**Hand-over after the customer visit**

The customer builds spraying, hauling and small lifting machines for farms and building sites. They want to stop making running gear. They need a bare rubber-tracked chassis with its own electric motors, one drive per track, and will put their own deck and control cabinet on it. They will take 50 a year.

**What it must do**
- Carry 1,000 kg on their deck.
- Travel at 1 to 1.5 km/h, climb 20 degrees laden, and stay put there with the power off.
- Turn on the spot, laden, on concrete.
- Press on wet fields with no more than 20 kPa on average, laden.
- Survive a 30 mm stone carried in between track and wheel.

**Limits**
- Length 2,400 mm, width 1,550 mm, height 650 mm over everything we supply.
- At least 150 mm clear of the ground between the tracks.
- No more than 650 kg, for the forklift at their works.

**What it meets**
- Their deck stands on posts. We provide level bolting points at one height, and bolting the deck down must not strain it.
- Their cabinet holds two inverters, the isolator and the stop circuit. Supply to the motors is 400 V three-phase, with 6 kW in all at the motor shafts. The cabinet must unplug without leaving live contacts exposed.

**Where it works**
- Outdoors in mud, rain and grit. Electrical parts to IP55.
- One person re-tensions a track in the field with hand spanners.
- Bearings and seals must be standard catalogue sizes.

**Price**
- Works cost of about 6,000 euros each. The customer compares us with buying a used machine and stripping it.

Guards over the running gear come with the machine they build on top.

## Design

## What 15 kN on two tracks asks for

I budget 530 kg for the chassis. With 1,000 kg on deck it weighs 1,530 × 9.81 = 15.0 kN. The pieces as drawn add up to about 590 kg, which raises this weight, and each load taken from it, by 4%.

- **Ground pressure.** A ground run of 1,380 mm on two 300 mm tracks gives 15.0 / (2 × 1.38 × 0.30) = 18.1 kPa.
- **Climb.** With rolling resistance of 0.1, 15.0 × (sin 20° + 0.1 cos 20°) = 6.5 kN, or 3.3 kN a track.
- **Spot turn on concrete.** Track centres are 1,080 mm apart. At a friction of 0.9, each track needs 0.9 × 15.0 × 1.38 / 4 / 1.08 + 0.75 = 5.1 kN. This sizes the drive.
- **Rough ground.** The frame is unsprung, so it can stand on two opposite corners with 7.5 kN on each.

## Fitting two drives between the tracks

| Choice | Taken | Alternative, and why it loses |
|---|---|---|
| Track width | 300 mm | 250 mm presses with 21.7 kPa |
| Drive | right-angle worm gearbox, motor lengthwise | In-line motors across: at 1,550 mm overall, 950 mm lies between the tracks. Two 415 mm motors leave 60 mm a side for gears |
| Motor direction | forward, over the frame | Backward: 2,449 mm long. Upright: 885 mm high |
| Worm | above the output | Below: the motor's flange hangs 85 mm above the ground |
| Reducer | catalogue worm unit | A planetary track drive wastes less power but costs more. The price aim decides |
| Idler | recoil spring behind it | A solid screw leaves only the track's cords to give way to a stone |

## From motor to sprocket

Each 3 kW motor gives 20 N m at 1,420 rpm. Through 40:1 at 75% efficiency that is 600 N m at 35.5 rpm.

An eight-tooth sprocket on the track's 76.2 mm pitch has a 97 mm pitch radius. It travels at 1.3 km/h, and the turn takes 5.06 kN × 0.097 m = 490 N m. Ten teeth would ask about 614 N m, more than the motor gives.

The size 110 gearbox is rated at 720 N m continuously. A stall reaches 1,200 N m until the inverter trips, about 3 s. By estimate it shears the worm wheel's teeth with 60 of the 90 MPa they bear; the maker must confirm this overload.

The sprocket is overhung, so it comes off outward. Its 45 mm shaft journal runs in an NUP 209 E roller bearing. A ring ties the bearing's housing to a saddle on the rear crossmember, which takes the track's pull. Of that pull, the gearbox's feet hold only what the sprocket's overhang levers back.

## A stone in the track

A 30 mm stone at the sprocket's root lengthens the path by 2(√(127² − 97²) − 97 arccos(97/127)) = 28 mm. The two runs leave the idler 33° apart, so each millimetre it retreats frees 1 + cos 33° = 1.84 mm. It has to give at least 15 mm; I allow 25. The teeth can ask for more: from the lifted core to one seated in the next gap is √(127² + 97² − 2 × 127 × 97 cos 45°) = 90 mm, but the cores are 76.2 mm apart, so those beside the stone climb the teeth. Whether 25 mm is enough then must be tested.

The spring's axis lies 37.5 mm above the beam, so it must be under 75 mm across. I use 39 disc springs of 70 mm in series, in a rubber gaiter. By estimate they hold 13 kN fitted and 24 kN at the stop, still to be tested. A laden turn in reverse pushes the idler with 5.1 × 1.84 = 9.4 kN, so it stays still in normal work.

At the stop, with friction in the slide, the idler bears 29 kN:

- **Idler bearings:** two 6306 have a static rating of 32 kN.
- **Idler axle, 30 mm:** 14.5 kN × 25.5 mm / 2,650 mm³ = 140 MPa.
- **Each run:** 29 / 1.92 = 15.1 kN. Both pull the sprocket with 27.5 kN.
- **Sprocket bearing:** 27.5 × 290 / 236.5 = 34 kN, against 64 kN static.
- **Shaft at that bearing:** 27.5 kN × 53.5 mm / 8,950 mm³ = 164 MPa.
- **Saddle:** 27.5 × 290 / 204 = 39 kN, against 45 kN of bolt grip. The gearbox's feet hold the difference, 12 kN.
- **Stalled as well:** the drive adds 1.2 / 0.097 = 12.4 kN to the rear run. The sprocket's pull is then 39 kN, its bearing's load 48 kN and the saddle's 56 kN. The grip fails: the bolts must go up to class 10.9, with the ring's threads checked.

A bolt cages the preload, so the tension nut on the M20 rod works only against the slack track. The slide moves 50 mm back to fit a track and 30 mm forward as it stretches.

## Wheels that straddle the horns

Each side has six fixed stations of 150 mm wheels. In the middle, a rocker carries two stations of 120 mm wheels and swings 6° each way, which lifts them 10 mm. At 1.3 km/h I leave out further suspension. Two top stations carry the return run.

Every station has two dished wheels, one each side of the track's guide horns. Each wheel has two 7205 B bearings back to back for the horns' side force, behind a double-lip seal on a replaceable hardened sleeve.

## A frame that takes the deck on three seats

Three seats always find a plane, so their heights don't strain the deck. A tilted one would, so tilt must be milled or shimmed out after welding. One lies on the rear crossmember and two on the front one, all 305 mm above the ground. The rear seat takes just over half the payload, 4.95 kN, which bends its 100 × 50 × 5 tube with about 55 MPa.

A machine built too tall on these seats could roll over on a slope. So their drawing must give the customer a limit, not in the model yet nor agreed with them: deck, cabinet and load together keep their centre of gravity no more than 1,200 mm above the ground and within 50 mm of the middle of the ground run and of the width. A slung load or a half-full tank must stay inside it as it swings. By estimate the chassis's own centre lies 255 mm up and 240 mm behind the middle, which puts the whole machine's at (1,000 × 1,200 + 530 × 255) / 1,530 = 873 mm up.

- **Turning on 20°:** the worst heading is across the slope, with 540 − 50 × 1,000 / 1,530 = 507 mm to the lower track's centre. It tips at arctan(507 / 873) = 30°, which leaves 10° for a hole under that track.
- **Climbing:** 690 − (530 × 240 + 1,000 × 50) / 1,530 = 574 mm to the rear wheels, so it tips at 33°.
- **Braking:** a dead stop from 1.3 km/h lifts the centre by 0.36² / (2 × 9.81) = 7 mm at most. Lengthwise on 20° it would have to rise 28 mm to go over.

Standing on two corners bends the ends of the crossmembers with up to 7.5 × 0.69 / 1.15 × 0.51 = 2.3 kN m. The front crossmember meets the idler slides' guides, whose walls are only 4 mm. A box knee under each end therefore carries this load into the side beam.

Solid beams and solid wheels would add about 130 kg and break the mass limit. The beams are 60 × 80 × 6 tube.

## Made pieces at 50 machines a year

| Pieces | Material | Process, and what it asks |
|---|---|---|
| Beams, crossmembers, knees, guides, hangers | S355 tube | Sawn and drilled; a drain in closed tubes |
| Drive plates, ribs, lugs, webs, rockers, saddles | S355 plate | Laser-cut flat shapes, welded |
| Axle bosses | S355 | Turned; reamed after welding |
| Wheels, idlers, axle housings | ductile iron | Sand-cast with draft; seats turned |
| Hub caps, 2,000 a year | aluminium A380 | Die-cast; draft inside and out |
| Wheel and idler axles, seal sleeves | C45 | Turned and ground; sleeves hardened |
| Shafts, hubs, sprockets | 42CrMo4 | Shafts and hubs turned; sprockets laser-cut and hardened |
| Rocker bushes | phosphor bronze | Turned |

Motors, gearboxes, tracks, bearings, seals and springs are bought.

## Cables, assembly and service

One hybrid cable per motor carries power, brake and thermistor to a keyed inlet ahead of the rear crossmember. The pins are on the chassis, so the live half is finger-safe. Two shorter-reaching pilot pins part first and drop the contactor. Once the plug is drawn, a latching cover seals the inlet; left open, its pins would stand in rain and mud.

The frame is welded, reamed and painted. Then come inlets, rockers, springs, idlers, drives and wheels. The tracks are levered on last, with the idlers drawn back. Nipples grease the wheels and rockers. The sprocket comes off after its end washer and six screws.

## Check against the brief

| Target | Verdict |
|---|---|
| 1,000 kg payload | Two corners bend the rear crossmember's ends with 2.3 kN m / 21 cm³ = 110 of 355 MPa; knees and welds to be worked out, shock to be tested |
| 1 to 1.5 km/h | Met, 1.3 |
| 20° climb | Torque met, 320 of 600 N m; grip on wet clay to be tested |
| Hold without power | Brakes met: 6.2 N m needed at each motor, 30 N m held; grip to be tested, as for the climb |
| Laden turn on concrete | 490 of 600 N m at budget mass, 510 at 590 kg; friction to be tested |
| 20 kPa | 18.1 at budget mass, 18.8 at 590 kg; met only if deck and cabinet add under 98 kg to the payload, so the customer must give their mass |
| 30 mm stone | At least 15 of 25 mm recoil, more where cores climb the sprocket's teeth; saddle bolts to be changed, then to be tested |
| 2,400 × 1,550 × 650 mm | Met: 2,105 with idlers fully out, 1,380, 570 |
| 150 mm clearance | Met, 170 under the foot bolts |
| 650 kg | About 590 estimated from the pieces as drawn, over the 530 budgeted; to be weighed |
| Level deck points | Three seats at 305 mm; level and tilt to be checked after welding |
| 400 V, 6 kW | Met: two 400 V motors of 3 kW |
| Safe unplugging | Met at the inlets, whose pins are dead once unplugged; the customer must still confirm the finger-safe half and the contactor |
| IP55 | Met by the ratings of motors and inlets while a plug or its cover is latched on each inlet; an open inlet would miss it. The two covers add some cost |
| Field tensioning | Met: two 30 mm nuts, open to spanners |
| Standard bearings and seals | Met but for one seal: 7205 B, 6306, NUP 209 E; seals 32 × 45 × 7 and 70 × 90 × 10. A supplier for the idler's 45 × 75 × 7 is to be found |
| 6,000 euros | Not costed, so quotes are needed before release; served by catalogue drives, sawn tube and laser-cut plate |

Weak spots: a stone of about 43 mm bottoms the spring, and at the sprocket's teeth a 30 mm one may do so. At full recoil the idler's bearings have little in hand, and must grow if the spring proves stronger; the saddle's grip fails in a stall until its bolts are changed. The worm loses a quarter of the power. Stability on the slope depends on how high the customer stacks the load, and a machine built above the 1,200 mm limit could roll over on someone. The limit rests on estimated masses, so a tilt test must confirm it before release.

design.py (build123d, millimetres) builds the pieces and their assembly, and ends with product, the parts list, where each made piece names the folder of its shop programs. Its other words: bodies: what moves as one, the first standing still; joins: how the copies of a body hold; joints: a tree, each at 0 in the pose drawn; stops: copies that meet at the end of a range; couples: gears, screws, belts and cables; rolls: how it runs on the floor; springs: their two ends; cables: drawn only; order: each copy with the way it comes from, and how far; show: about six seconds of the product at work; along: threaded on before the wire is fixed; carries: the load of its use; yearly: how many are made in a year; spec: the ratings, loads, sizes and flows of such a product; drives: what moves each axis; tools: tool points with their payload. Part 1 of 3:

FILE: design.py
"""Rubber-tracked electric undercarriage: x across, y forward from the sprockets, z up from the floor."""
import math

from build123d import *


# ---- Layout
TRACK_X = 540  # centre plane of each track
GEARBOX_X = 250  # centre plane of each gearbox and motor
DRIVE_Z = 320  # sprocket axis
IDLER_Y, IDLER_Z, IDLER_D = 1747, 275, 190
ROAD_D, SMALL_D = 150, 120
MIDDLE_Y = 845  # rocker pivot, and the middle of the ground run
ROAD_FIRST, ROAD_PITCH = 290, 200  # three fixed stations each side of the middle
ROAD_YS = sorted(MIDDLE_Y + way * (ROAD_FIRST + k * ROAD_PITCH) for way in (-1, 1) for k in range(3))
ROLLER_YS = (560, 1015)
SIDES = (1, -1)  # right, left

# ---- Track, 300 x 76.2 x 56
TRACK_W, TRACK_PITCH, LINKS, TEETH = 300, 76.2, 56, 8
TRACK_IN, TRACK_OUT = 12, 10  # roller path and outer face, from the steel cords
PATH_W, EDGE_T = 170, 13  # raised roller path; thickness left at the edge
BAR_H, BAR_FOOT, BAR_TOP, BAR_TOP_W = 20, 40, 22, 244  # tread bars
PAD_FOOT, PAD_TOP = (96, 36), (60, 30)  # each bar swells over its core
CORE_W, CORE_R = 26, 8  # cross core where the sprocket pushes it, and its corners
HORN_GAP, HORN_H, HORN_FOOT, HORN_TOP = 34, 26, (30, 16), (16, 7)
PITCH_R = TEETH * TRACK_PITCH / (2 * math.pi)
PATH_Z = BAR_H + TRACK_OUT + TRACK_IN
SINK = 1  # the loaded wheels press this far into the rubber
ROAD_Z, SMALL_Z = PATH_Z + ROAD_D / 2 - SINK, PATH_Z + SMALL_D / 2 - SINK
DRIVE_TURN = 13.5  # the sprockets' keys stand this far forward of upright
TOP_FALL = (DRIVE_Z + PITCH_R - TRACK_IN - IDLER_Z - IDLER_D / 2) / IDLER_Y
ROLLER_ZS = [round(DRIVE_Z + PITCH_R - TRACK_IN - TOP_FALL * y - SMALL_D / 2 + SINK / 2, 1) for y in ROLLER_YS]

# ---- Frame
SHEET, THIN, PLATE, THICK, HEAVY = 5, 8, 12, 20, 25  # stock plate
BEAM_W, BEAM_H = 60, 80
BEAM_WALL, WALL = 6, 5  # of the side beams; of crossmembers, knees and slides
BEAM_Z, BEAM_START, BEAM_END, BEAM_MITRE = 205, 90, 1568, 25
BEAM_TOP, BEAM_BOTTOM = BEAM_Z + BEAM_H / 2, BEAM_Z - BEAM_H / 2
BEAM_CAP_LAND = 3  # of the mitred end, left round its cap for the weld
WEEP_D, BEAM_WEEP_Y = 8, 1460  # vent and drain under each closed tube
CROSS_L, CROSS_W = 2 * TRACK_X - BEAM_W, 100
REAR_CROSS_Y, REAR_CROSS_H, FRONT_CROSS_Y, FRONT_CROSS_H = 275, 50, 1425, 60
KNEE_H, KNEE_L, KNEE_MITRE, KNEE_WEEP = REAR_CROSS_H, 52, 45, 30  # knee under each end of the front crossmember: depth, length on its axis, mitres, drain from its middle
DRIVE_PLATE_W, DRIVE_PLATE_START, DRIVE_PLATE_END = 244, -190, 305
RIB_X, RIB_START, RIB_END = 112, -150, REAR_CROSS_Y - CROSS_W / 2
DRAIN_D = 30  # way to the gearbox's drain plug
SADDLE_X, SADDLE_LAP, SADDLE_CLEAR, SADDLE_EDGE = 470, 80, 4, 22  # its lap on the crossmember; gap to the axle housing; metal round its bolts
SADDLE_BOLT, SADDLE_HOLE, SADDLE_PCD, SADDLE_ANGLES = 16, 20, 164, (20, -25, -70)  # the bolts lie either side of the pull of both runs, and float 2 mm each way
RING_D, RING_EDGE = 120, 18  # axle ring: 25 mm clear of the track all round the sprocket
STUB_W, STUB_D, STUB_WALL = 40, 60, 4  # tube of hangers and posts
HANGER_OVER, POST_OVER, POST_BEVEL = 30, 24, 3  # their lengths past the axle; the guide horns pass 10 mm above the posts
POST_NOTCH = 12  # drain at each post's foot, inboard
BOSS_D, BOSS_HOLE = 40, 40.3
PIVOT_Z, ROCKER_ARM, ROCKER_SWING, ROCKER_EYE, ROCKER_EAR = 125, 97, 6, 30, 48
PIVOT_D, PIVOT_BOLT, PIVOT_BOLT_L, PIVOT_HOLE, GREASE_WAY = 20, 12, 100, 12.5, 3
BUSH_D, BUSH_L, BUSH_FLANGE, BUSH_FLANGE_T = 25, 20, 32, 3
PIVOT_FLOAT, PIVOT_CORD = 0.4, 4  # an O-ring round each flange is squeezed 15 to 25% between boss and lug
PIVOT_BOSS_L = BEAM_W - 2 * BUSH_FLANGE_T - PIVOT_FLOAT
LUG_TOP, LUG_TOP_W, LUG_WAIST, LUG_W, LUG_EYE = 200, 36, 160, 110, 24

# ---- Three level seats for the posts of the buyer's deck, each with tapped holes
DECK_Z, DECK_BOLT, DECK_DRILL, DECK_TAP = IDLER_Z + FRONT_CROSS_H / 2, 12, 10.2, 24
DECK_XS, DECK_SLEEVE_D, DECK_SLEEVE_HOLE, DECK_SLEEVE_BEVEL = (-320, -220, 220, 320), 24, 24.25, 2.5  # two seats on the front crossmember
DECK_PAD_L, DECK_HOLES, DECK_WEB_X, DECK_WEB_L = 180, (100, 56), 76, 80  # the third between the motors

# ---- Road wheels and top rollers
WHEEL_IN, WHEEL_W, RIM_T, WEB = 40, 35, 6, (12, 20)  # inner face from the track's centre; tread; rim; web
HUB_D, HUB_L, HUB_FLOOR, HUB_LIP = 80, 41, 9, 41  # floor under the bearings, and the rib that the seal stops on
WHEEL_SEAL, IDLER_SEAL, SHAFT_SEAL = (32, 45, 7), (45, 75, 7), (70, 90, 10)  # ISO 6194 shaft, bore, width
B7205, B6206, NUP209 = (25, 52, 15), (30, 62, 16), (45, 85, 19)  # ISO 15 bore, outside, width
B6306, B6012, B30206, B32009 = (30, 72, 19), (60, 95, 18), (30, 62, 17), (45, 75, 20)
BOSS_L = 2 * (WHEEL_IN - 2)  # its ends shield the seals' lips, 2 mm off
BEARING_AT = WHEEL_IN + HUB_FLOOR
NUT_AT = BEARING_AT + 2 * B7205[2]
LAND_BORE, LAND_L = 25.2, BEARING_AT - BOSS_L / 2  # seal sleeve
AXLE_D, AXLE_SEAT, AXLE_END, AXLE_THREAD, AXLE_PITCH = 24.98, NUT_AT - 1.5, NUT_AT + 13, 20, 1.5
AXLE_HEAD_D, AXLE_HEAD_H, AXLE_SOCKET = 32, 12, (14, 8)  # its head, and the hexagon socket's flats and depth
CAP_D, CAP_T, CAP_DOME, CAP_H, CAP_WALL, CAP_SPIGOT = 79, 4, 44, 21, 3.5, 1.7
CAP_PCD, CAP_SCREWS, CAP_SCREW_L = 66, 3, 16

# ---- Tensioner and idler
GUIDE_W, GUIDE_WALL, GUIDE_START = 60, 4, 1355  # its inner seam is scarfed; at the limits of EN 10219 its bore is 50.6 and the slide 50.5
SLIDE_W, SLIDE_START = 50, 1415  # masked from paint and greased
SLIDE_WINDOW = 51.2  # in the end plate, which guides the slide; plate and guide are welded on a mandrel
SLIDE_WEEP = 14  # its drain, from the yoke
SLACKEN, TIGHTEN = 50, 30  # travel back from the working place, and reserve for a stretched track
YOKE_Y = BEAM_END + THIN + SLACKEN
FORK_IN, FORK_H = 42, 60  # the arms are welded on a spacer
END_PLATE_W, END_PLATE_TOP = 72, 315
STOP_Y, STOP_D, STOP_L, STOP_PAD = 1540, 10, 25, 30
STOP_SLOT_Y, STOP_SLOT = STOP_Y + (SLACKEN - TIGHTEN) / 2 + 1, (SLACKEN + TIGHTEN + STOP_D + 2, STOP_D + 2)
ROD_D, ROD_PITCH, ROD_L, ROD_END = 20, 2.5, 180, SLIDE_START + 5
ROD_RISE = 7.5  # above the idler's axis, so that the recoil spring clears the beam
ROD_Z = IDLER_Z + ROD_RISE
DISC_D, DISC_BORE, DISC_T, DISC_FREE, DISCS = 70, 35.5, 4, 5.8, 39  # recoil spring: EN 16983 disc springs in series
DISC_LAND = 0.5
SPRING_L, RECOIL, GAITER_T = 199, 25, 1  # its fitted length and stroke; the rubber that keeps grease in and mud out
PLUNGER_D, PLUNGER_L, PLUNGER_FLANGE_D, PLUNGER_FLANGE_T, PLUNGER_LEAD, PLUNGER_ROOT = 35, SPRING_L + HEAVY, 50, 7, 1, 0.5
PLUNGER_BORE, PLUNGER_DEPTH, PLUNGER_TAP, PLUNGER_DRILL = 22, 125, 48, 56  # room for the rod; the bolt's hole
PRELOAD_BOLT, PRELOAD_BOLT_L, PRELOAD_WASHER = 16, 50, (17, 45, 6)  # DIN 6340 bore, outside, thickness
PRELOAD_WAY = 28  # through the front roller post, for that bolt's head and its driver
TENSION_LUG_Y = ROLLER_YS[1] + STUB_D / 2 + RECOIL + PRELOAD_WASHER[2]  # the washer meets the post at full recoil
TENSION_LUG_W, TENSION_LUG_D, TENSION_LUG_HOLE, TENSION_LUG_BEVEL = 50, 74, PLUNGER_D + 2, 6  # foot; seat of the spring; way for the plunger; weld bevel
SPRING_Y, SPRING_END = TENSION_LUG_Y + HEAVY, TENSION_LUG_Y + PLUNGER_L
PLUG_W = 44  # its weld is dressed to a bevel, which leads the slide in
IDLER_W, IDLER_RIM, IDLER_WEB, IDLER_HUB_D, IDLER_HUB_L, IDLER_LIP = 26, 10, 10, 92, 80, 64
IDLER_HOLES, IDLER_HOLE_D, IDLER_HOLE_PCD = 6, 22, 132
SPACER_D, SPACER_BORE = 38, 30.2
IDLER_AXLE_D, IDLER_AXLE_SEAT, IDLER_AXLE_END, IDLER_THREAD, IDLER_PITCH = 29.98, FORK_IN + PLATE - 1, 91, 24, 2
IDLER_SOCKET = (12, 10)  # hexagon socket in each end, which holds the axle while its nuts are run on

# ---- Worm gearbox, size 110, 40:1
CENTRES, RATIO, MODULE, WORM_D, WHEEL_FACE = 110, 40, 4.5, 40, 30
BOX_HALF, BOX_TOP, BOX_X, CORE_X, BLOCK, FACE_X = 125, 154, 68, 46, 56, 51  # ends; top; corner blocks; body; spare holes in the ends and top
DRUM_R, DRUM_X, CHAMBER_R = 118, 50, 100
FOOT_X, FOOT_Y, FOOT_H, FOOT_T, FOOT_HOLE = 57.5, 85, 127.5, 14, 14  # NMRV110 foot: holes on 170 x 115, 127.5 under the output
SIDE_SPIGOT, SIDE_PCD, SIDE_SCREWS = 130, 165, 8  # NMRV110 side face: spigot 130 h8, eight M10 on 165, as the catalogue unit has them
COVER_T, COVER_PCD, SIDE_FACE, LOBE_R = 7, 220, 70, 13
SLEEVE_HALF, OUTPUT_D = 77.5, 42
INPUT_Y, FLANGE_D, FLANGE_T, FLANGE_SPIGOT, FLANGE_PCD = 150, 250, 14, 180, 215  # IEC 60072 FF215
FLANGE_RIBS = 6
WORM_REAR, WORM_FRONT = -110, 95  # where its two bearings begin
PLATE_Z = DRIVE_Z - FOOT_H

# ---- Sprocket shaft, measured outward from the middle of the gearbox
REACH = TRACK_X - GEARBOX_X
SPROCKET_T, SPROCKET_TIP, SPROCKET_FLARE, SPROCKET_PCD, SPROCKET_SCREWS, SPROCKET_HOLE = 25, 112, 35, 84, 6, 13
BACKLASH = 2  # each gap has the core's own section, this much wider
SPROCKET_AT = REACH - SPROCKET_T / 2
DRIVE_HUB_D, DRIVE_HUB_START, DRIVE_HUB_END, DRIVE_HUB_NOSE = 60, 246, 346, 56
DRIVE_FLANGE_D, DRIVE_FLANGE_T = 108, 18
OUTER_AT = DRIVE_HUB_START - NUP209[2]
COLLAR_D, STUB_SHAFT_D, SHAFT_START, SHAFT_END = 55, 42, 2 - SLEEVE_HALF, DRIVE_HUB_END - 2
KEY_W, KEY_H, KEY_DEPTH = 12, 8, 5  # DIN 6885 A
BOX_KEY, HUB_KEY, HUB_KEYS = (0, 140), (295, 90), (0, 180)  # middle and length; the hub has two, at these angles
HOUSING_D, HOUSING_T, HOUSING_TUBE, HOUSING_CORE = 210, 16, 102, 77
WASHER_D, WASHER_T, END_BOLT, END_BOLT_L = 62, PLATE, 16, 35

# ---- Brake motor, measured back from its flange face
MOTOR_R, FIN_R, FINS, MOTOR_START, MOTOR_END = 88, 106, 40, 45, 262
STATOR_R, AIR_R, STACK = 78, 49, (88, 218)
MOTOR_SHAFT, MOTOR_SHAFT_L, MOTOR_BEARINGS = 28, 60, (12, 260)  # IEC 60072 shaft end
BRAKE_AT, FAN_AT = 282, 352
COWL_R, COWL_END = 107.5, 415
COWL_SLOT, COWL_DRAIN = (10, 308), (5, 348)  # width and end of the slot for a brake release lever; size and place of the drain
TERMINAL_AT, TERMINAL_L, TERMINAL_W, TERMINAL_OUT = 180, 124, 112, (92, 136)
EYE_AT = 162
GLAND_X, GLAND_D, CABLE_D = 121, 20, 13
SOCKET_X, SOCKET_HOLES, SOCKET_ENTRY = 55, (40, 70), 22  # size 6 B surface housing
SHELF_W, SHELF_L, SHELF_Y = 240, 130, REAR_CROSS_Y + CROSS_W / 2  # socket plate, ahead of the rear crossmember
SOCKET_Y, SOCKET_Z = SHELF_Y + 85, PLATE_Z + 20
CLEAT_D, CLEAT_PITCH = 9, 50  # holes for the cleat that anchors the supply cables
EARTH_X, EARTH_Y, EARTH_D, EARTH_LUG_L = 105, SOCKET_Y - 15, 4, 18  # earth screws in the socket plate, on spots masked from paint
BROACH_PILOT, CHIP_ROOM = 0.3, 2  # of broached hexagon sockets

BASE = (Align.CENTER, Align.CENTER, Align.MIN)
TOP = (Align.CENTER, Align.CENTER, Align.MAX)


# ---- Sketches that several pieces use
def half_section(*points, rounds=()):
    """Half of a round piece as (radius, height); rounds lists (corner's index, fillet radius)."""
    with BuildSketch(Plane.XZ) as sketch:
        Polygon(*points, align=None)
        for k, radius in rounds:
            fillet(sketch.vertices().sort_by_distance((*points[k], 0))[0], radius)
    return sketch.sketch


def ring_section(bore, outside, start, end, edge=0.0):
    a, b = bore / 2, outside / 2
    if not edge:
        return half_section((a, start), (b, start), (b, end), (a, end))
    return half_section((a + edge, start), (b - edge, start), (b, start + edge), (b, end - edge), (b - edge, end), (a + edge, end), (a, end - edge), (a, start + edge))


def both_ends(*points):
    """A profile that is the same either side of its middle, from the points of its upper half."""
    return [(r, -z) for r, z in reversed(points)] + list(points)


def tube_section(plane, width, height, wall):
    """EN 10219 hollow section."""
    with BuildSketch(plane) as sketch:
        RectangleRounded(width, height, 2 * wall)
        RectangleRounded(width - 2 * wall, height - 2 * wall, wall, mode=Mode.SUBTRACT)
    return sketch.sketch


def thread_end(d, pitch, shoulder, end):
    """From a shoulder: DIN 76 relief, thread and lead-in chamfer."""
    root, relief = d / 2 - 0.75 * pitch, 2 * pitch
    return [(root, shoulder), (root, shoulder + relief), (d / 2, shoulder + relief + 0.75 * pitch), (d / 2, end - 0.75 * pitch), (root, end), (0, end)]


def tapped(d, pitch, depth, drilled):
    """A blind tapped hole, down from z = 0, with the drill's point."""
    core = (d - pitch) / 2
    return half_section((0, 0), (d / 2, 0), (d / 2, -depth), (core, -depth), (core, -drilled), (0, -drilled - core * math.tan(math.radians(20))))


def hex_socket(flats, depth):
    """Broached down from z = 0, in a hole that is drilled on for the chips."""
    pilot, drilled = (flats + BROACH_PILOT) / 2, depth + CHIP_ROOM
    with BuildPart() as socket:
        revolve(half_section((0, 0), (pilot, 0), (pilot, -drilled), (0, -drilled - pilot * math.tan(math.radians(20)))), Axis.Z)
        with BuildSketch():
            RegularPolygon(flats / 2, 6, major_radius=False)
        extrude(amount=-depth)
    return socket.part


def polar(radius, degrees):
    return radius * math.cos(math.radians(degrees)), radius * math.sin(math.radians(degrees))


# ---- Welded frame
def make_side_beam():
    with BuildPart() as beam:
        extrude(tube_section(Plane.XZ.offset(-BEAM_END), BEAM_W, BEAM_H, BEAM_WALL), BEAM_END)
        split(bisect_by=Plane((0, BEAM_START, 0), z_dir=(0, *polar(1, -BEAM_MITRE))))
        with Locations(Plane.YX.offset(BEAM_H / 2)), Locations((BEAM_WEEP_Y, 0)):
            Hole(WEEP_D / 2, BEAM_WALL + 1)
    return beam.part


def make_beam_cap():
    with BuildPart() as cap:
        with BuildSketch():
            RectangleRounded(BEAM_W - 2 * BEAM_CAP_LAND, round(BEAM_H / math.cos(math.radians(BEAM_MITRE))) - 2 * BEAM_CAP_LAND, 2 * BEAM_WALL - BEAM_CAP_LAND)
        extrude(amount=SHEET)
    return cap.part


def crossmember(height, sleeves=()):
    with BuildPart() as tube:
        extrude(tube_section(Plane.YZ, CROSS_W, height, WALL), CROSS_L / 2, both=True)
        with Locations(Plane.YX.offset(height / 2)):
            Hole(WEEP_D / 2, WALL + 1)
        for x in sleeves:
            with Locations((x, 0)):
                Hole(DECK_SLEEVE_HOLE / 2)
    return tube.part


def make_rear_crossmember():
    return crossmember(REAR_CROSS_H)


def make_front_crossmember():
    return crossmember(FRONT_CROSS_H, DECK_XS)


def make_frame_knee():
    """A box gusset, sawn from the rear crossmember's tube. It ties the front crossmember to the side beam, past the slide's guide."""
    with BuildPart() as knee:
        extrude(tube_section(Plane.XZ, CROSS_W, KNEE_H, WALL), KNEE_L + KNEE_H, both=True)
        for way in SIDES:
            split(bisect_by=Plane((0, way * KNEE_L / 2, 0), z_dir=Vector(0, *polar(1, way * KNEE_MITRE)) * -way))
        with Locations(Plane.YX.offset(KNEE_H / 2)), Locations((KNEE_WEEP, 0)):
            Hole(WEEP_D / 2, WALL + 1)
    return knee.part


def make_deck_sleeve():
    """Welded into both walls of the front crossmember and dressed flush, then tapped."""
    r, bevel, core = DECK_SLEEVE_D / 2, DECK_SLEEVE_BEVEL, DECK_DRILL / 2
    with BuildPart() as sleeve:
        revolve(half_section((DECK_BOLT / 2, 0), (r - bevel, 0), (r, -bevel), (r, bevel - FRONT_CROSS_H), (r - bevel, -FRONT_CROSS_H), (core, -FRONT_CROSS_H), (core, -DECK_TAP), (DECK_BOLT / 2, -DECK_TAP)), Axis.Z)
    return sleeve.part


def make_deck_pad():
    with BuildPart() as pad:
        with BuildSketch():
            RectangleRounded(DECK_PAD_L, CROSS_W, 10)
            with GridLocations(*DECK_HOLES, 2, 2):
                Circle(DECK_BOLT / 2, mode=Mode.SUBTRACT)  # M12
        extrude(amount=THICK)
    return pad.part


def make_deck_web():
    with BuildPart() as web:
        with BuildSketch():
            Rectangle(DECK_WEB_L, DECK_Z - THICK - PLATE_Z - REAR_CROSS_H, align=(Align.CENTER, Align.MIN))
        extrude(amount=PLATE)
    return web.part


SHELF_TAPS = ([(s * SOCKET_X + a * SOCKET_HOLES[0] / 2, SOCKET_Y - SHELF_Y + b * SOCKET_HOLES[1] / 2) for s in SIDES for a in SIDES for b in SIDES]
              + [(s * EARTH_X, EARTH_Y - SHELF_Y) for s in SIDES])


def make_socket_plate():
    with BuildPart() as plate:
        with BuildSketch() as outline:
            Rectangle(SHELF_W, SHELF_L, align=(Align.CENTER, Align.MIN))
            fillet(outline.vertices().group_by(Axis.Y)[-1], 12)
            with Locations(SHELF_TAPS):
                Circle(2.5, mode=Mode.SUBTRACT)  # M5 for the sockets and earth leads
            with Locations((0, SOCKET_Y - SHELF_Y)), GridLocations(1, CLEAT_PITCH, 1, 2):
                Circle(CLEAT_D / 2, mode=Mode.SUBTRACT)
        extrude(amount=THIN)
    return plate.part


def make_drive_plate():
    with BuildPart() as plate:
        with BuildSketch():
            with Locations((0, (DRIVE_PLATE_START + DRIVE_PLATE_END) / 2)):
                RectangleRounded(DRIVE_PLATE_W, DRIVE_PLATE_END - DRIVE_PLATE_START, 3)
            with GridLocations(2 * FOOT_X, 2 * FOOT_Y, 2, 2):
                Circle(FOOT_HOLE / 2, mode=Mode.SUBTRACT)
            Circle(DRAIN_D / 2, mode=Mode.SUBTRACT)
        extrude(amount=PLATE)
    return plate.part


SADDLE_SPOTS = [polar(SADDLE_PCD / 2, angle) for angle in SADDLE_ANGLES]
RING_BORE, RING_LEAD = HOUSING_TUBE + 0.1, 0.8  # slides on the housing's turned tube


def make_axle_saddle():
    """Leads the track's pull from the axle ring into the rear crossmember. It lies ahead of the axle, where the two runs part, and the drive lifts out past it."""
    clear, foot, top = HOUSING_TUBE / 2 + SADDLE_CLEAR, PLATE_Z - DRIVE_Z, PLATE_Z + REAR_CROSS_H - DRIVE_Z
    (upper_y, upper_z), _, (lower_y, lower_z) = SADDLE_SPOTS
    crest, heel = (upper_y + SADDLE_EDGE / 2, upper_z + SADDLE_EDGE), (lower_y - SADDLE_EDGE, lower_z - SADDLE_EDGE)
    with BuildPart() as saddle:
        with BuildSketch() as outline:
            Polygon(heel, (RIB_END, foot), (RIB_END, top), (RIB_END + SADDLE_LAP, top), (RIB_END + SADDLE_LAP, top + PLATE), crest, (clear, crest[1]), (clear, 0), (heel[0], 0), align=None)
            Circle(clear, mode=Mode.SUBTRACT)
            fillet([outline.vertices().sort_by_distance((*corner, 0))[0] for corner in (heel, (clear, crest[1]))], SADDLE_EDGE - 2)
            with Locations(SADDLE_SPOTS):
                Circle(SADDLE_HOLE / 2, mode=Mode.SUBTRACT)
        extrude(amount=PLATE)
    return saddle.part


def make_axle_ring():
    """It finds its own place on the housing of the bolted-down drive, and is then clamped to the saddle: no shims.
    The faces between them are bare: three bolts of 75 kN grip with 45 kN, and a stalled track pulls there with 18."""
    reach = SADDLE_PCD / 2
    lean = math.degrees(math.acos((RING_D / 2 - RING_EDGE) / reach))
    with BuildPart() as ring:
        with BuildSketch():
            Circle(RING_D / 2)
            first, last = SADDLE_ANGLES[0] + lean, SADDLE_ANGLES[-1] - lean
            normals = [first, *((a + b) / 2 for a, b in zip(SADDLE_ANGLES, SADDLE_ANGLES[1:])), last]
            rim = [Vector(spot) + Vector(polar(RING_EDGE, angle)) for spot, *pair in zip(SADDLE_SPOTS, normals, normals[1:]) for angle in pair]
            Polygon(polar(RING_D / 2, last), *rim[::-1], polar(RING_D / 2, first), align=None)
            with Locations(SADDLE_SPOTS):
                Circle(RING_EDGE)
                Circle(SADDLE_BOLT / 2, mode=Mode.SUBTRACT)  # M16
        extrude(amount=THICK)
        Hole(RING_BORE / 2)
        chamfer(ring.edges(Select.LAST).filter_by(GeomType.CIRCLE), RING_LEAD)
    return ring.part


def make_drive_rib():
    with BuildPart() as rib:
        with BuildSketch():
            Rectangle(RIB_END - RIB_START, REAR_CROSS_H, align=Align.MIN)
        extrude(amount=PLATE)
    return rib.part


def stub(length, over):
    """A short tube that carries an axle boss; z runs from the axle to the face welded on the beam."""
    with BuildPart() as tube:
        extrude(tube_section(Plane.XY.offset(-over), STUB_W, STUB_D, STUB_WALL), length + over)
        with Locations(Plane.YZ):
            Hole(BOSS_HOLE / 2)
    return tube.part


def make_wheel_hanger():
    return stub(BEAM_BOTTOM - ROAD_Z, HANGER_OVER)


def roller_post(length):
    with BuildPart() as post:
        add(stub(length, POST_OVER))
        chamfer(post.faces().sort_by(Axis.Z)[0].outer_wire().edges(), POST_BEVEL)
        with BuildSketch(Plane.YZ.offset(STUB_W / 2)):
            with Locations((0, length)):
                SlotOverall(2 * POST_NOTCH, POST_NOTCH, rotation=90)
        extrude(amount=-STUB_WALL - 1, mode=Mode.SUBTRACT)
    return post.part


def make_rear_roller_post():
    return roller_post(ROLLER_ZS[0] - BEAM_TOP)


def make_front_roller_post():
    with BuildPart() as post:
        add(roller_post(ROLLER_ZS[1] - BEAM_TOP))
        with Locations(Plane.XZ), Locations((0, ROLLER_ZS[1] - ROD_Z)):
            Hole(PRELOAD_WAY / 2)
    return post.part


def make_axle_boss():
    with BuildPart() as boss:
        revolve(ring_section(B7205[0], BOSS_D, -BOSS_L / 2, BOSS_L / 2, 0.5), Axis.Z)
    return boss.part


def make_pivot_lug():
    with BuildPart() as lug:
        with BuildSketch():
            top, waist = (LUG_TOP_W / 2, LUG_TOP - PIVOT_Z), (LUG_W / 2, LUG_WAIST - PIVOT_Z)
            right = [polar(LUG_EYE, math.degrees(math.atan2(waist[1], waist[0]) - math.acos(LUG_EYE / math.hypot(*waist)))), waist, top]
            Polygon(*right, *[(-x, y) for x, y in reversed(right)], align=None)
            Circle(LUG_EYE)
            Circle(PIVOT_HOLE / 2, mode=Mode.SUBTRACT)
        extrude(amount=THIN)
    return lug.part


def make_rocker():
    drop, swing = PIVOT_Z - SMALL_Z, math.radians(ROCKER_SWING)
    ear = (BEAM_BOTTOM - PIVOT_Z - ROCKER_EAR * math.sin(swing)) / math.cos(swing)  # the ears meet the beam at full swing
    shoulder = polar(ROCKER_EYE, 60)
    with BuildPart() as rocker:
        with BuildSketch():
            right = [(ROCKER_EAR, -ROCKER_EYE - 4), (ROCKER_ARM, -drop - ROCKER_EYE), (ROCKER_ARM + shoulder[0], shoulder[1] - drop), (ROCKER_EAR, ear)]
            Polygon(*right, *[(-x, y) for x, y in reversed(right)], align=None)
            with Locations((-ROCKER_ARM, -drop), (ROCKER_ARM, -drop)):
                Circle(ROCKER_EYE)
            with Locations((0, 0), (-ROCKER_ARM, -drop), (ROCKER_ARM, -drop)):
                Circle(BOSS_HOLE / 2, mode=Mode.SUBTRACT)
        extrude(amount=THICK)
    return rocker.part


def make_pivot_boss():
    with BuildPart() as boss:
        revolve(ring_section(BUSH_D, BOSS_D, -PIVOT_BOSS_L / 2, PIVOT_BOSS_L / 2, 0.5), Axis.Z)
    return boss.part


BUSH_SEAT, BUSH_BORE = BUSH_D + 0.05, PIVOT_D + 0.05  # pressed into the boss, running in grease on the sleeve
BUSH_OUTSIDE = [(BUSH_SEAT / 2 - 0.5, -BUSH_L), (BUSH_SEAT / 2, 1.5 - BUSH_L), (BUSH_SEAT / 2, 0), (BUSH_FLANGE / 2, 0), (BUSH_FLANGE / 2, BUSH_FLANGE_T)]


def make_pivot_bush():
    bore = BUSH_BORE / 2
    with BuildPart() as bush:
        revolve(half_section(*BUSH_OUTSIDE, (bore + 0.4, BUSH_FLANGE_T), (bore, BUSH_FLANGE_T - 0.4), (bore, 0.4 - BUSH_L), (bore + 0.4, -BUSH_L)), Axis.Z)
    return bush.part


SLEEVE_D = PIVOT_D - 0.05


def make_pivot_sleeve():
    """The bolt clamps it between the lugs, which are welded with one as their spacer; so the nut can't pinch the rocker.
    Grease runs from the nipple down the bolt and round it, through the cross hole into the room between the bushes, and out under the O-rings."""
    with BuildPart() as sleeve:
        revolve(ring_section(PIVOT_HOLE, SLEEVE_D, 0, BEAM_W, 0.5), Axis.Z)
        with Locations(Plane.YZ), Locations((0, BEAM_W / 2)):
            Hole(GREASE_WAY / 2)
    return sleeve.part


PIVOT_HEAD_AT = BEAM_W / 2 + THIN + 2.5


def make_pivot_bolt():
    head = HEX[PIVOT_BOLT][1]
    with BuildPart() as bolt:
        add(hex_bolt(PIVOT_BOLT, PIVOT_BOLT_L))
        with Locations((0, 0, head)):
            CounterBoreHole(GREASE_WAY / 2, 3, 6.5, head + PIVOT_HEAD_AT + GREASE_WAY)  # M6 for the nipple
        with Locations(Plane.YZ), Locations((0, -PIVOT_HEAD_AT)):
            Hole(GREASE_WAY / 2)
    return bolt.part


def make_pivot_seal():
    with BuildPart() as ring:
        Torus((BUSH_FLANGE + PIVOT_CORD) / 2, PIVOT_CORD / 2)
    return ring.part


def make_slide_guide():
    with BuildPart() as guide:
        extrude(tube_section(Plane.XZ.offset(-BEAM_END), GUIDE_W, GUIDE_W, GUIDE_WALL), BEAM_END - GUIDE_START)
        with Locations((0, STOP_Y, GUIDE_W / 2)):
            Hole(STOP_D / 2 + 0.5, GUIDE_WALL + 1)
    return guide.part


def make_stop_pad():
    with BuildPart() as pad:
        with BuildSketch():
            RectangleRounded(STOP_PAD, STOP_PAD, 4)
            Circle(STOP_D / 2, mode=Mode.SUBTRACT)  # M10
        extrude(amount=PLATE)
    return pad.part


def make_beam_end_plate():
    with BuildPart() as plate:
        with BuildSketch():
            with Locations((0, (END_PLATE_TOP + BEAM_BOTTOM) / 2 - IDLER_Z)):
                RectangleRounded(END_PLATE_W, END_PLATE_TOP - BEAM_BOTTOM, 6)
            RectangleRounded(SLIDE_WINDOW, SLIDE_WINDOW, 6, mode=Mode.SUBTRACT)
        extrude(amount=THIN)
    return plate.part


def make_tension_lug():
    """The recoil spring's rear seat. It is welded all round its foot; the front seam fills the bevel, and is dressed flush under the spring."""
    seat, foot = TENSION_LUG_D / 2, (TENSION_LUG_W / 2, BEAM_TOP - ROD_Z)
    with BuildPart() as lug:
        with BuildSketch():
            right = [foot, polar(seat, math.degrees(math.atan2(foot[1], foot[0]) + math.acos(seat / math.hypot(*foot))))]
            Polygon(*right, *[(-x, y) for x, y in reversed(right)], align=None)
            Circle(seat)
            Circle(TENSION_LUG_HOLE / 2, mode=Mode.SUBTRACT)
        extrude(amount=HEAVY)
        chamfer(lug.faces().sort_by(Axis.Y)[0].edges().sort_by(Axis.Z)[-1], TENSION_LUG_BEVEL)
    return lug.part


# ---- Wheels
def wheel_outline(diameter, stock=0.0):
    """Rim, web and hub, with draft from the middle of the web; stock is what the foundry leaves on the turned faces."""
    r, hub, (low, high), edge = diameter / 2, HUB_D / 2, WEB, 1.5
    inside = [(hub, HUB_L + stock), (hub + 1, high), (r - RIM_T - 1, high), (r - RIM_T, WHEEL_W + stock)]
    back = [(r - RIM_T, -stock), (r - RIM_T - 1, low), (hub + 1, low), (hub, -stock)]
    return inside, [(r - edge, WHEEL_W), (r, WHEEL_W - edge), (r, edge), (r - edge, 0)], back


# Each wheel has two 40 degree bearings back to back, whose load centres lie 48 apart: a side force of 2.6 kN at the rim asks 4.7 of their 10 kN
WHEEL_SEAT = B7205[1] - 0.02  # N7, for turning outer rings, which floor and cap shut in
WHEEL_BORE = [(WHEEL_SEAL[1] / 2 + 0.6, 0), (WHEEL_SEAL[1] / 2, 1), (WHEEL_SEAL[1] / 2, WHEEL_SEAL[2]), (HUB_LIP / 2, WHEEL_SEAL[2]),
              (HUB_LIP / 2, HUB_FLOOR), (WHEEL_SEAT / 2, HUB_FLOOR), (WHEEL_SEAT / 2, HUB_L - 0.8), (WHEEL_SEAT / 2 + 0.8, HUB_L)]
CAP_TAP, CAP_DRILL = 15, 19


def dished_wheel(diameter):
    inside, tread, back = wheel_outline(diameter)
    with BuildPart() as wheel:
        revolve(half_section(*inside, *tread, *back, *WHEEL_BORE, rounds=[(k, 4) for k in (1, 2, 9, 10)]), Axis.Z)
        hole = revolve(tapped(6, 1, CAP_TAP, CAP_DRILL), Axis.Z, mode=Mode.PRIVATE)
        with Locations((0, 0, HUB_L)), PolarLocations(CAP_PCD / 2, CAP_SCREWS):
            add(hole, mode=Mode.SUBTRACT)
    return wheel.part


def make_road_wheel():
    return dished_wheel(ROAD_D)


def make_small_wheel():
    return dished_wheel(SMALL_D)


AXLE_TOP, AXLE_RELIEF = NUT_AT + AXLE_HEAD_H, (2, 0.4)  # the relief under the head, for the grinding wheel: width and depth
AXLE_TIP = [(r, -z) for r, z in reversed([(AXLE_D / 2, AXLE_SEAT - 0.8), (AXLE_D / 2 - 0.8, AXLE_SEAT), *thread_end(AXLE_THREAD, AXLE_PITCH, AXLE_SEAT, AXLE_END)])]


def make_wheel_axle():
    """A fitted bolt: its head locates it against the outer wheel's bearings, and a key holds it there while the one nut clamps all four inner rings to the boss."""
    neck, head, under = AXLE_D / 2 - AXLE_RELIEF[1], AXLE_HEAD_D / 2, NUT_AT - AXLE_RELIEF[0]
    with BuildPart() as axle:
        revolve(half_section(*AXLE_TIP, (AXLE_D / 2, under), (neck, under), (neck, NUT_AT), (head, NUT_AT), (head, AXLE_TOP - 1), (head - 1, AXLE_TOP), (0, AXLE_TOP)), Axis.Z)
        with Locations((0, 0, AXLE_TOP)):
            add(hex_socket(*AXLE_SOCKET), mode=Mode.SUBTRACT)
    return axle.part


def land_outline(outside, length):
    """A seal's running face, from the lead-in that opens its lips (DIN 3760)."""
    lead = 1.4 if outside < 40 else 1.7
    return [(outside / 2 - lead, 0), (outside / 2, 1.8 * lead), (outside / 2, length - 0.4), (outside / 2 - 0.4, length)]


def seal_land(bore, outside, length):
    """Hardened and ground; clamped on the axle, and changed with its seal."""
    with BuildPart() as land:
        revolve(half_section(*land_outline(outside, length), (bore / 2 + 0.4, length), (bore / 2, length - 0.4), (bore / 2, 0.4), (bore / 2 + 0.4, 0)), Axis.Z)
    return land.part


def make_seal_sleeve():
    return seal_land(LAND_BORE, WHEEL_SEAL[0], LAND_L)


def mud_seal(shaft, bore, width):
    """Two lips, drawn free; z = 0 faces the mud. The main lip points that way, so that dirt stays out and spare grease escapes under it."""
    a, b = shaft / 2, bore / 2 + 0.1
    with BuildPart() as seal:
        revolve(half_section((b, 0), (b, width), (a + 1.5, width), (a - 0.2, 4), (a + 1, 3.2), (a - 0.5, 1.6), (a + 0.8, 0.5), (a + 2.2, 0.5), (a + 3, width - 2), (b - 1.5, width - 2), (b - 1.5, 0)), Axis.Z)
    return seal.part


def cap_section():
    dome, room, spigot, roof = CAP_DOME / 2, CAP_DOME / 2 - CAP_WALL, B7205[1] / 2 - 0.2, CAP_H - 4.5
    return half_section((0, CAP_H), (dome - 0.8, CAP_H), (dome, CAP_T), (CAP_D / 2, CAP_T), (CAP_D / 2, 0), (spigot, 0), (spigot - 0.1, -CAP_SPIGOT), (spigot - 3, -CAP_SPIGOT),
                        (spigot - 3.2, 0), (room, 0), (room - 0.9, roof), (0, roof), rounds=[(1, 5), (2, 2), (3, 1), (9, 1.5), (10, 2)])


def make_hub_cap():
    with BuildPart() as cap:
        revolve(cap_section(), Axis.Z)
        with PolarLocations(CAP_PCD / 2, CAP_SCREWS):
            Hole(3.3)
        Hole(3)  # M6 for the grease nipple
    return cap.part


# ---- Idler and its slide
def make_slide_tube():
    with BuildPart() as tube:
        extrude(tube_section(Plane.XZ.offset(-YOKE_Y), SLIDE_W, SLIDE_W, WALL), YOKE_Y - SLIDE_START)
        with BuildSketch(Plane.XY.offset(SLIDE_W / 2)):
            with Locations((0, STOP_SLOT_Y)):
                SlotOverall(*STOP_SLOT, rotation=90)
        extrude(amount=-WALL - 1, mode=Mode.SUBTRACT)
        with Locations(Plane.YX.offset(SLIDE_W / 2)), Locations((YOKE_Y - SLIDE_WEEP, 0)):
            Hole(WEEP_D / 2, WALL + 1)
    return tube.part


def make_slide_plug():
    with BuildPart() as plug:
        with BuildSketch():
            RectangleRounded(PLUG_W, PLUG_W, 7)
            with Locations((0, ROD_RISE)):
                Circle(ROD_D / 2, mode=Mode.SUBTRACT)  # M20
        extrude(amount=THICK)
    return plug.part


PLUNGER_TOP = PLUNGER_L + PLUNGER_FLANGE_T
PLUNGER_SHANK = [(PLUNGER_D / 2 - PLUNGER_LEAD, 0), (PLUNGER_D / 2, PLUNGER_LEAD), (PLUNGER_D / 2, PLUNGER_L), (PLUNGER_FLANGE_D / 2, PLUNGER_L)]
PLUNGER_POINT = PLUNGER_TOP - PLUNGER_DEPTH - PLUNGER_BORE / 2 * math.tan(math.radians(20))


def make_spring_plunger():
    """It guides the discs and slides through the lug. The preload bolt draws it home against its washer, so its length sets the preload wherever the idler stands."""
    flange, bore, lead = PLUNGER_FLANGE_D / 2, PLUNGER_BORE / 2, PLUNGER_LEAD
    with BuildPart() as plunger:
        revolve(half_section((0, 0), *PLUNGER_SHANK, (flange, PLUNGER_TOP - lead), (flange - lead, PLUNGER_TOP), (bore + lead, PLUNGER_TOP), (bore, PLUNGER_TOP - lead),
                             (bore, PLUNGER_TOP - PLUNGER_DEPTH), (0, PLUNGER_POINT), rounds=[(3, PLUNGER_ROOT)]), Axis.Z)
        hole = revolve(tapped(PRELOAD_BOLT, 2, PLUNGER_TAP, PLUNGER_DRILL), Axis.Z, mode=Mode.PRIVATE)
        with Locations(Rot(180, 0, 0)):
            add(hole, mode=Mode.SUBTRACT)
    return plunger.part


def make_fork_yoke():
    with BuildPart() as yoke:
        with BuildSketch():
            RectangleRounded(2 * (FORK_IN + PLATE + 6), FORK_H + 12, 4)
        extrude(amount=THICK)
    return yoke.part


def make_fork_arm():
    with BuildPart() as arm:
        with BuildSketch():
            Rectangle(IDLER_Y - YOKE_Y - THICK, FORK_H, align=(Align.MAX, Align.CENTER))
            Circle(FORK_H / 2)
            Circle(SPACER_BORE / 2, mode=Mode.SUBTRACT)
        extrude(amount=PLATE)
    return arm.part


IDLER_SEAT = B6306[1] - 0.02  # N7, for turning outer rings, one each side of a lip
IDLER_SEAL_AT = IDLER_HUB_L / 2 - IDLER_SEAL[2]
IDLER_FACE = IDLER_SEAL_AT - 1  # of each bearing; the room behind its seal is packed with grease
IDLER_STEP = IDLER_FACE - B6306[2]
IDLER_BORE = [(IDLER_SEAL[1] / 2 + 0.6, IDLER_HUB_L / 2), (IDLER_SEAL[1] / 2, IDLER_HUB_L / 2 - 1), (IDLER_SEAL[1] / 2, IDLER_SEAL_AT), (IDLER_SEAT / 2 + 0.5, IDLER_SEAL_AT),
              (IDLER_SEAT / 2, IDLER_SEAL_AT - 0.8), (IDLER_SEAT / 2, IDLER_STEP), (IDLER_LIP / 2, IDLER_STEP)]


def idler_outline(stock=0.0):
    rim, hub = IDLER_D / 2 - IDLER_RIM, IDLER_HUB_D / 2
    return [(rim, IDLER_W / 2 + stock), (rim - 0.5, IDLER_WEB / 2), (hub + 1.5, IDLER_WEB / 2), (hub, IDLER_HUB_L / 2 + stock)]


def idler_windows():
    """Cast holes in the web, with draft from its middle."""
    with BuildPart() as windows:
        with BuildSketch():
            with PolarLocations(IDLER_HOLE_PCD / 2, IDLER_HOLES):
                Circle(IDLER_HOLE_D / 2)
        extrude(amount=IDLER_WEB / 2 + 1, both=True, taper=-3)
    return windows.part


def make_idler():
    with BuildPart() as idler:
        points = both_ends((IDLER_D / 2, IDLER_W / 2 - 3), (IDLER_D / 2 - 3, IDLER_W / 2), *idler_outline(), *IDLER_BORE)
        revolve(half_section(*points, rounds=[(k, 4) for k, (_, z) in enumerate(points) if abs(z) == IDLER_WEB / 2]), Axis.Z)
        add(idler_windows(), mode=Mode.SUBTRACT)
    return idler.part


IDLER_AXLE_PROFILE = both_ends((IDLER_AXLE_D / 2, IDLER_AXLE_SEAT - 0.8), (IDLER_AXLE_D / 2 - 0.8, IDLER_AXLE_SEAT), *thread_end(IDLER_THREAD, IDLER_PITCH, IDLER_AXLE_SEAT, IDLER_AXLE_END))


def make_idler_axle():
    with BuildPart() as axle:
        revolve(half_section(*IDLER_AXLE_PROFILE), Axis.Z)
        with Locations(Location((0, 0, IDLER_AXLE_END)), Location((0, 0, -IDLER_AXLE_END), (180, 0, 0))):
            add(hex_socket(*IDLER_SOCKET), mode=Mode.SUBTRACT)
    return axle.part


def plain_ring(bore, outside, length, edge=0.0):
    with BuildPart() as ring:
        revolve(ring_section(bore, outside, 0, length, edge), Axis.Z)
    return ring.part


def make_idler_sleeve():
    return plain_ring(SPACER_BORE, SPACER_D, 2 * IDLER_STEP, 0.4)


def make_idler_spacer():
    return seal_land(SPACER_BORE, IDLER_SEAL[0], FORK_IN - IDLER_FACE)


# ---- Sprocket shaft and its housing
HOUSING_SEAT = NUP209[1] + 0.02  # H7: the outer ring can slide
HOUSING_PILOT, PILOT_DEPTH = SIDE_SPIGOT + 0.04, 6  # H8 on the NMRV110's spigot
FLOAT = 0.5  # the shaft is clamped in the gearbox's sleeve, whose bearings locate it; its own bearing, next to the sprocket, is packed with grease and floats by this much each way
OUTER_FLOOR, SHAFT_SEAL_AT = OUTER_AT - FLOAT, DRIVE_HUB_START + FLOAT
HOUSING_END = SHAFT_SEAL_AT + SHAFT_SEAL[2]
HOUSING_INNER = [(HOUSING_CORE / 2, SIDE_FACE + PILOT_DEPTH), (HOUSING_PILOT / 2, SIDE_FACE + PILOT_DEPTH), (HOUSING_PILOT / 2, SIDE_FACE + 0.8), (HOUSING_PILOT / 2 + 0.8, SIDE_FACE)]
HOUSING_OUTER = [(SHAFT_SEAL[1] / 2 + 0.6, HOUSING_END), (SHAFT_SEAL[1] / 2, HOUSING_END - 1), (SHAFT_SEAL[1] / 2, SHAFT_SEAL_AT), (HOUSING_SEAT / 2 + 0.8, SHAFT_SEAL_AT),
                 (HOUSING_SEAT / 2, SHAFT_SEAL_AT - 0.8), (HOUSING_SEAT / 2, OUTER_FLOOR), (HOUSING_CORE / 2, OUTER_FLOOR)]
HOUSING_BACK, HOUSING_FILLET = SIDE_FACE + HOUSING_T, 10


def make_axle_housing():
    r, tube = HOUSING_D / 2, HOUSING_TUBE / 2
    with BuildPart() as housing:
        revolve(half_section((r - 1, SIDE_FACE), (r, SIDE_FACE + 1), (r, HOUSING_BACK - 1), (r - 1, HOUSING_BACK), (tube, HOUSING_BACK), (tube, HOUSING_END - 1), (tube - 1, HOUSING_END),
                             *HOUSING_OUTER, *HOUSING_INNER, rounds=[(4, HOUSING_FILLET)]), Axis.Z)
        with Locations((0, 0, HOUSING_BACK)), PolarLocations(SIDE_PCD / 2, SIDE_SCREWS):
            Hole(5.5, HOUSING_T)
    return housing.part


JOURNAL = NUP209[0] + 0.01  # k5
HUB_SEAT = STUB_SHAFT_D + 0.04  # s6: the hub is pressed on, which takes the reversals off its keys; alone they would bear 163 MPa at 1200 N m
SHAFT_IN = [(OUTPUT_D / 2 - 1.01, SHAFT_START), (OUTPUT_D / 2 - 0.01, SHAFT_START + 1), (OUTPUT_D / 2 - 0.01, SLEEVE_HALF), (COLLAR_D / 2, SLEEVE_HALF)]

SHAFT_OUT = [(HUB_SEAT / 2 - 1, SHAFT_END), (HUB_SEAT / 2, SHAFT_END - 2), (HUB_SEAT / 2, DRIVE_HUB_START - 0.5), (JOURNAL / 2, DRIVE_HUB_START - 2), (JOURNAL / 2, OUTER_AT), (COLLAR_D / 2, OUTER_AT)]
SHAFT_PROFILE = [(0, SHAFT_START), *SHAFT_IN, *SHAFT_OUT[::-1], (0, SHAFT_END)]
KEYSEATS = [(0, OUTPUT_D, *BOX_KEY), *((angle, STUB_SHAFT_D, *HUB_KEY) for angle in HUB_KEYS)]
END_TAP, END_DRILL = 30, 38


def make_drive_shaft():
    with BuildPart() as shaft:
        revolve(half_section(*SHAFT_PROFILE), Axis.Z)
        hole = revolve(tapped(END_BOLT, 2, END_TAP, END_DRILL), Axis.Z, mode=Mode.PRIVATE)
        with Locations(Location((0, 0, SHAFT_END)), Location((0, 0, SHAFT_START), (180, 0, 0))):
            add(hole, mode=Mode.SUBTRACT)
        for angle, d, middle, length in KEYSEATS:
            with BuildSketch(Plane.YZ.rotated((0, 0, angle)).offset(d / 2 - KEY_DEPTH)):
                with Locations((0, middle)):
                    SlotOverall(length, KEY_W, rotation=90)
            extrude(amount=KEY_H, mode=Mode.SUBTRACT)
    return shaft.part


HUB_PILOT = DRIVE_HUB_D - 0.25
HUB_OUTSIDE = [(DRIVE_HUB_NOSE / 2, DRIVE_HUB_START), (DRIVE_HUB_NOSE / 2, DRIVE_HUB_START + 1), (SHAFT_SEAL[0] / 2 - 2, DRIVE_HUB_START + 1),
               (SHAFT_SEAL[0] / 2, DRIVE_HUB_START + 5.5), (SHAFT_SEAL[0] / 2, SPROCKET_AT - DRIVE_FLANGE_T),  # the seal's lead-in and running face
               (DRIVE_FLANGE_D / 2 - 1, SPROCKET_AT - DRIVE_FLANGE_T), (DRIVE_FLANGE_D / 2, SPROCKET_AT - DRIVE_FLANGE_T + 1), (DRIVE_FLANGE_D / 2, SPROCKET_AT - 1), (DRIVE_FLANGE_D / 2 - 1, SPROCKET_AT),
               (HUB_PILOT / 2, SPROCKET_AT), (HUB_PILOT / 2, DRIVE_HUB_END - 1), (HUB_PILOT / 2 - 1, DRIVE_HUB_END)]
HUB_BORE = STUB_SHAFT_D  # H6
KEYWAY = KEY_H - KEY_DEPTH + 0.3


def make_sprocket_hub():
    bore = HUB_BORE / 2
    with BuildPart() as hub:
        revolve(half_section(*HUB_OUTSIDE, (bore + 1, DRIVE_HUB_END), (bore, DRIVE_HUB_END - 1), (bore, DRIVE_HUB_START + 1), (bore + 1, DRIVE_HUB_START)), Axis.Z)
        with Locations([Location((0, 0, DRIVE_HUB_START), angle) for angle in HUB_KEYS]):
            Box(STUB_SHAFT_D / 2 + KEYWAY, KEY_W, DRIVE_HUB_END - DRIVE_HUB_START, align=(Align.MIN, Align.CENTER, Align.MIN), mode=Mode.SUBTRACT)
        with Locations((0, 0, SPROCKET_AT)), PolarLocations(SPROCKET_PCD / 2, SPROCKET_SCREWS, 30):
            Hole(6, DRIVE_FLANGE_T)  # M12
    return hub.part


def make_sprocket():
    """The cores lie on the flat roots, which puts the cords on the pitch circle."""
    root, flare = PITCH_R - TRACK_IN, math.radians(SPROCKET_FLARE)
    corner = (CORE_W + BACKLASH) / 2 - CORE_R + CORE_R * math.tan(math.pi / 4 - flare / 2)
    depth = SPROCKET_TIP - root + 1
    with BuildSketch() as gap:
        Polygon((root, corner), (root, -corner), (root + depth, -corner - depth * math.tan(flare)), (root + depth, corner + depth * math.tan(flare)), align=None)
        fillet(gap.vertices().group_by(Axis.X)[0], CORE_R)
    with BuildPart() as sprocket:
        with BuildSketch() as outline:
            Circle(SPROCKET_TIP)
            with PolarLocations(0, TEETH):
                add(gap.sketch, mode=Mode.SUBTRACT)
            fillet([v for v in outline.vertices() if abs(math.hypot(v.X, v.Y) - SPROCKET_TIP) < 0.01], 12)
            Circle(DRIVE_HUB_D / 2, mode=Mode.SUBTRACT)
            with PolarLocations(SPROCKET_PCD / 2, SPROCKET_SCREWS, 30):
                Circle(SPROCKET_HOLE / 2, mode=Mode.SUBTRACT)
        extrude(amount=SPROCKET_T)
    return sprocket.part


def make_end_washer():
    return plain_ring(END_BOLT + 1, WASHER_D, WASHER_T)


# ---- Rubber track (bought)
def track_path():
    """The line of the steel cords in the (y, z) plane: its spans and arcs, clockwise from the top of the sprocket."""
    road = ROAD_D / 2 + TRACK_IN - SINK
    wheels = [((0, DRIVE_Z), PITCH_R), ((IDLER_Y, IDLER_Z), IDLER_D / 2 + TRACK_IN), ((ROAD_YS[-1], ROAD_Z), road), ((ROAD_YS[0], ROAD_Z), road)]
    pairs = list(zip(wheels, wheels[1:] + wheels[:1]))
    normals = [math.degrees(math.atan2(b[1] - a[1], b[0] - a[0]) + math.acos((ra - rb) / math.dist(a, b))) for (a, ra), (b, rb) in pairs]
    on = lambda wheel, angle: Vector(0, *wheel[0]) + Vector(0, *polar(wheel[1], angle))
    edges = []
    for (a, b), here, after in zip(pairs, normals, normals[1:] + normals[:1]):
        edges.append(Edge.make_line(on(a, here), on(b, here)))
        edges.append(Edge.make_three_point_arc(on(b, here), on(b, here - (here - after) % 360 / 2), on(b, after)))
    return edges


def on_track(edges, distance):
    """A place on the cords: x across, y along, z out of the loop."""
    for edge in edges:
        if distance <= edge.length:
            along = edge.tangent_at(distance / edge.length)
            return Plane(edge.position_at(distance / edge.length), x_dir=(1, 0, 0), z_dir=Vector(1, 0, 0).cross(along)).location
        distance -= edge.length


def make_track():
    with BuildPart() as link:
        with BuildSketch(Plane.XY.offset(TRACK_OUT - 3)):
            Rectangle(TRACK_W - 6, BAR_FOOT)
        with BuildSketch(Plane.XY.offset(TRACK_OUT + BAR_H)):
            Rectangle(BAR_TOP_W, BAR_TOP)
        loft(ruled=True)
        with BuildSketch(Plane.XY.offset(TRACK_OUT - 3)):
            Rectangle(*PAD_FOOT)
        with BuildSketch(Plane.XY.offset(TRACK_OUT + BAR_H)):
            Rectangle(*PAD_TOP)
        loft(ruled=True)
        with BuildSketch(Plane.YZ) as core:
            with Locations((0, -TRACK_IN)):
                Rectangle(CORE_W, TRACK_IN + TRACK_OUT, align=(Align.CENTER, Align.MIN))
            fillet(core.vertices().group_by(Axis.Y)[0], CORE_R)
        extrude(amount=HORN_GAP / 2 + 0.5, both=True)
        for s in SIDES:
            for z, (length, width) in ((1.5 - TRACK_IN, HORN_FOOT), (-TRACK_IN - HORN_H, HORN_TOP)):
                with BuildSketch(Plane.XY.offset(z)):
                    with Locations((s * (HORN_GAP + HORN_FOOT[1] + 0.4) / 2, 0)):
                        Rectangle(width, length)
            loft(ruled=True)
    edges = track_path()
    pitch = sum(e.length for e in edges) / LINKS
    first = PITCH_R * (math.radians(DRIVE_TURN) - TOP_FALL)
    with BuildPart() as track:
        for s in SIDES:
            with BuildSketch(Plane(edges[0] @ 0, x_dir=(1, 0, 0), z_dir=-(edges[0] % 0))) as band:
                corners = [(HORN_GAP / 2, TRACK_OUT), (HORN_GAP / 2, -TRACK_IN), (PATH_W / 2, -TRACK_IN), (PATH_W / 2 + 5, 4 - TRACK_IN), (TRACK_W / 2, TRACK_OUT - EDGE_T), (TRACK_W / 2, TRACK_OUT)]
                Polygon(*[(s * x, y) for x, y in corners[::s]], align=None)
                fillet(band.vertices().group_by(Axis.X)[-1 if s > 0 else 0], 2.5)
            sweep(path=Wire(edges))
        with Locations([on_track(edges, first + k * pitch) for k in range(LINKS)]):
            add(link.part)
    return track.part


# ---- Worm gearbox (bought): origin on the output axis, worm above it along y
WORM_AXIS = Plane((0, 0, CENTRES), x_dir=(1, 0, 0), z_dir=(0, 1, 0))
INPUT_SCREWS = (2 * 36, 2 * 26)
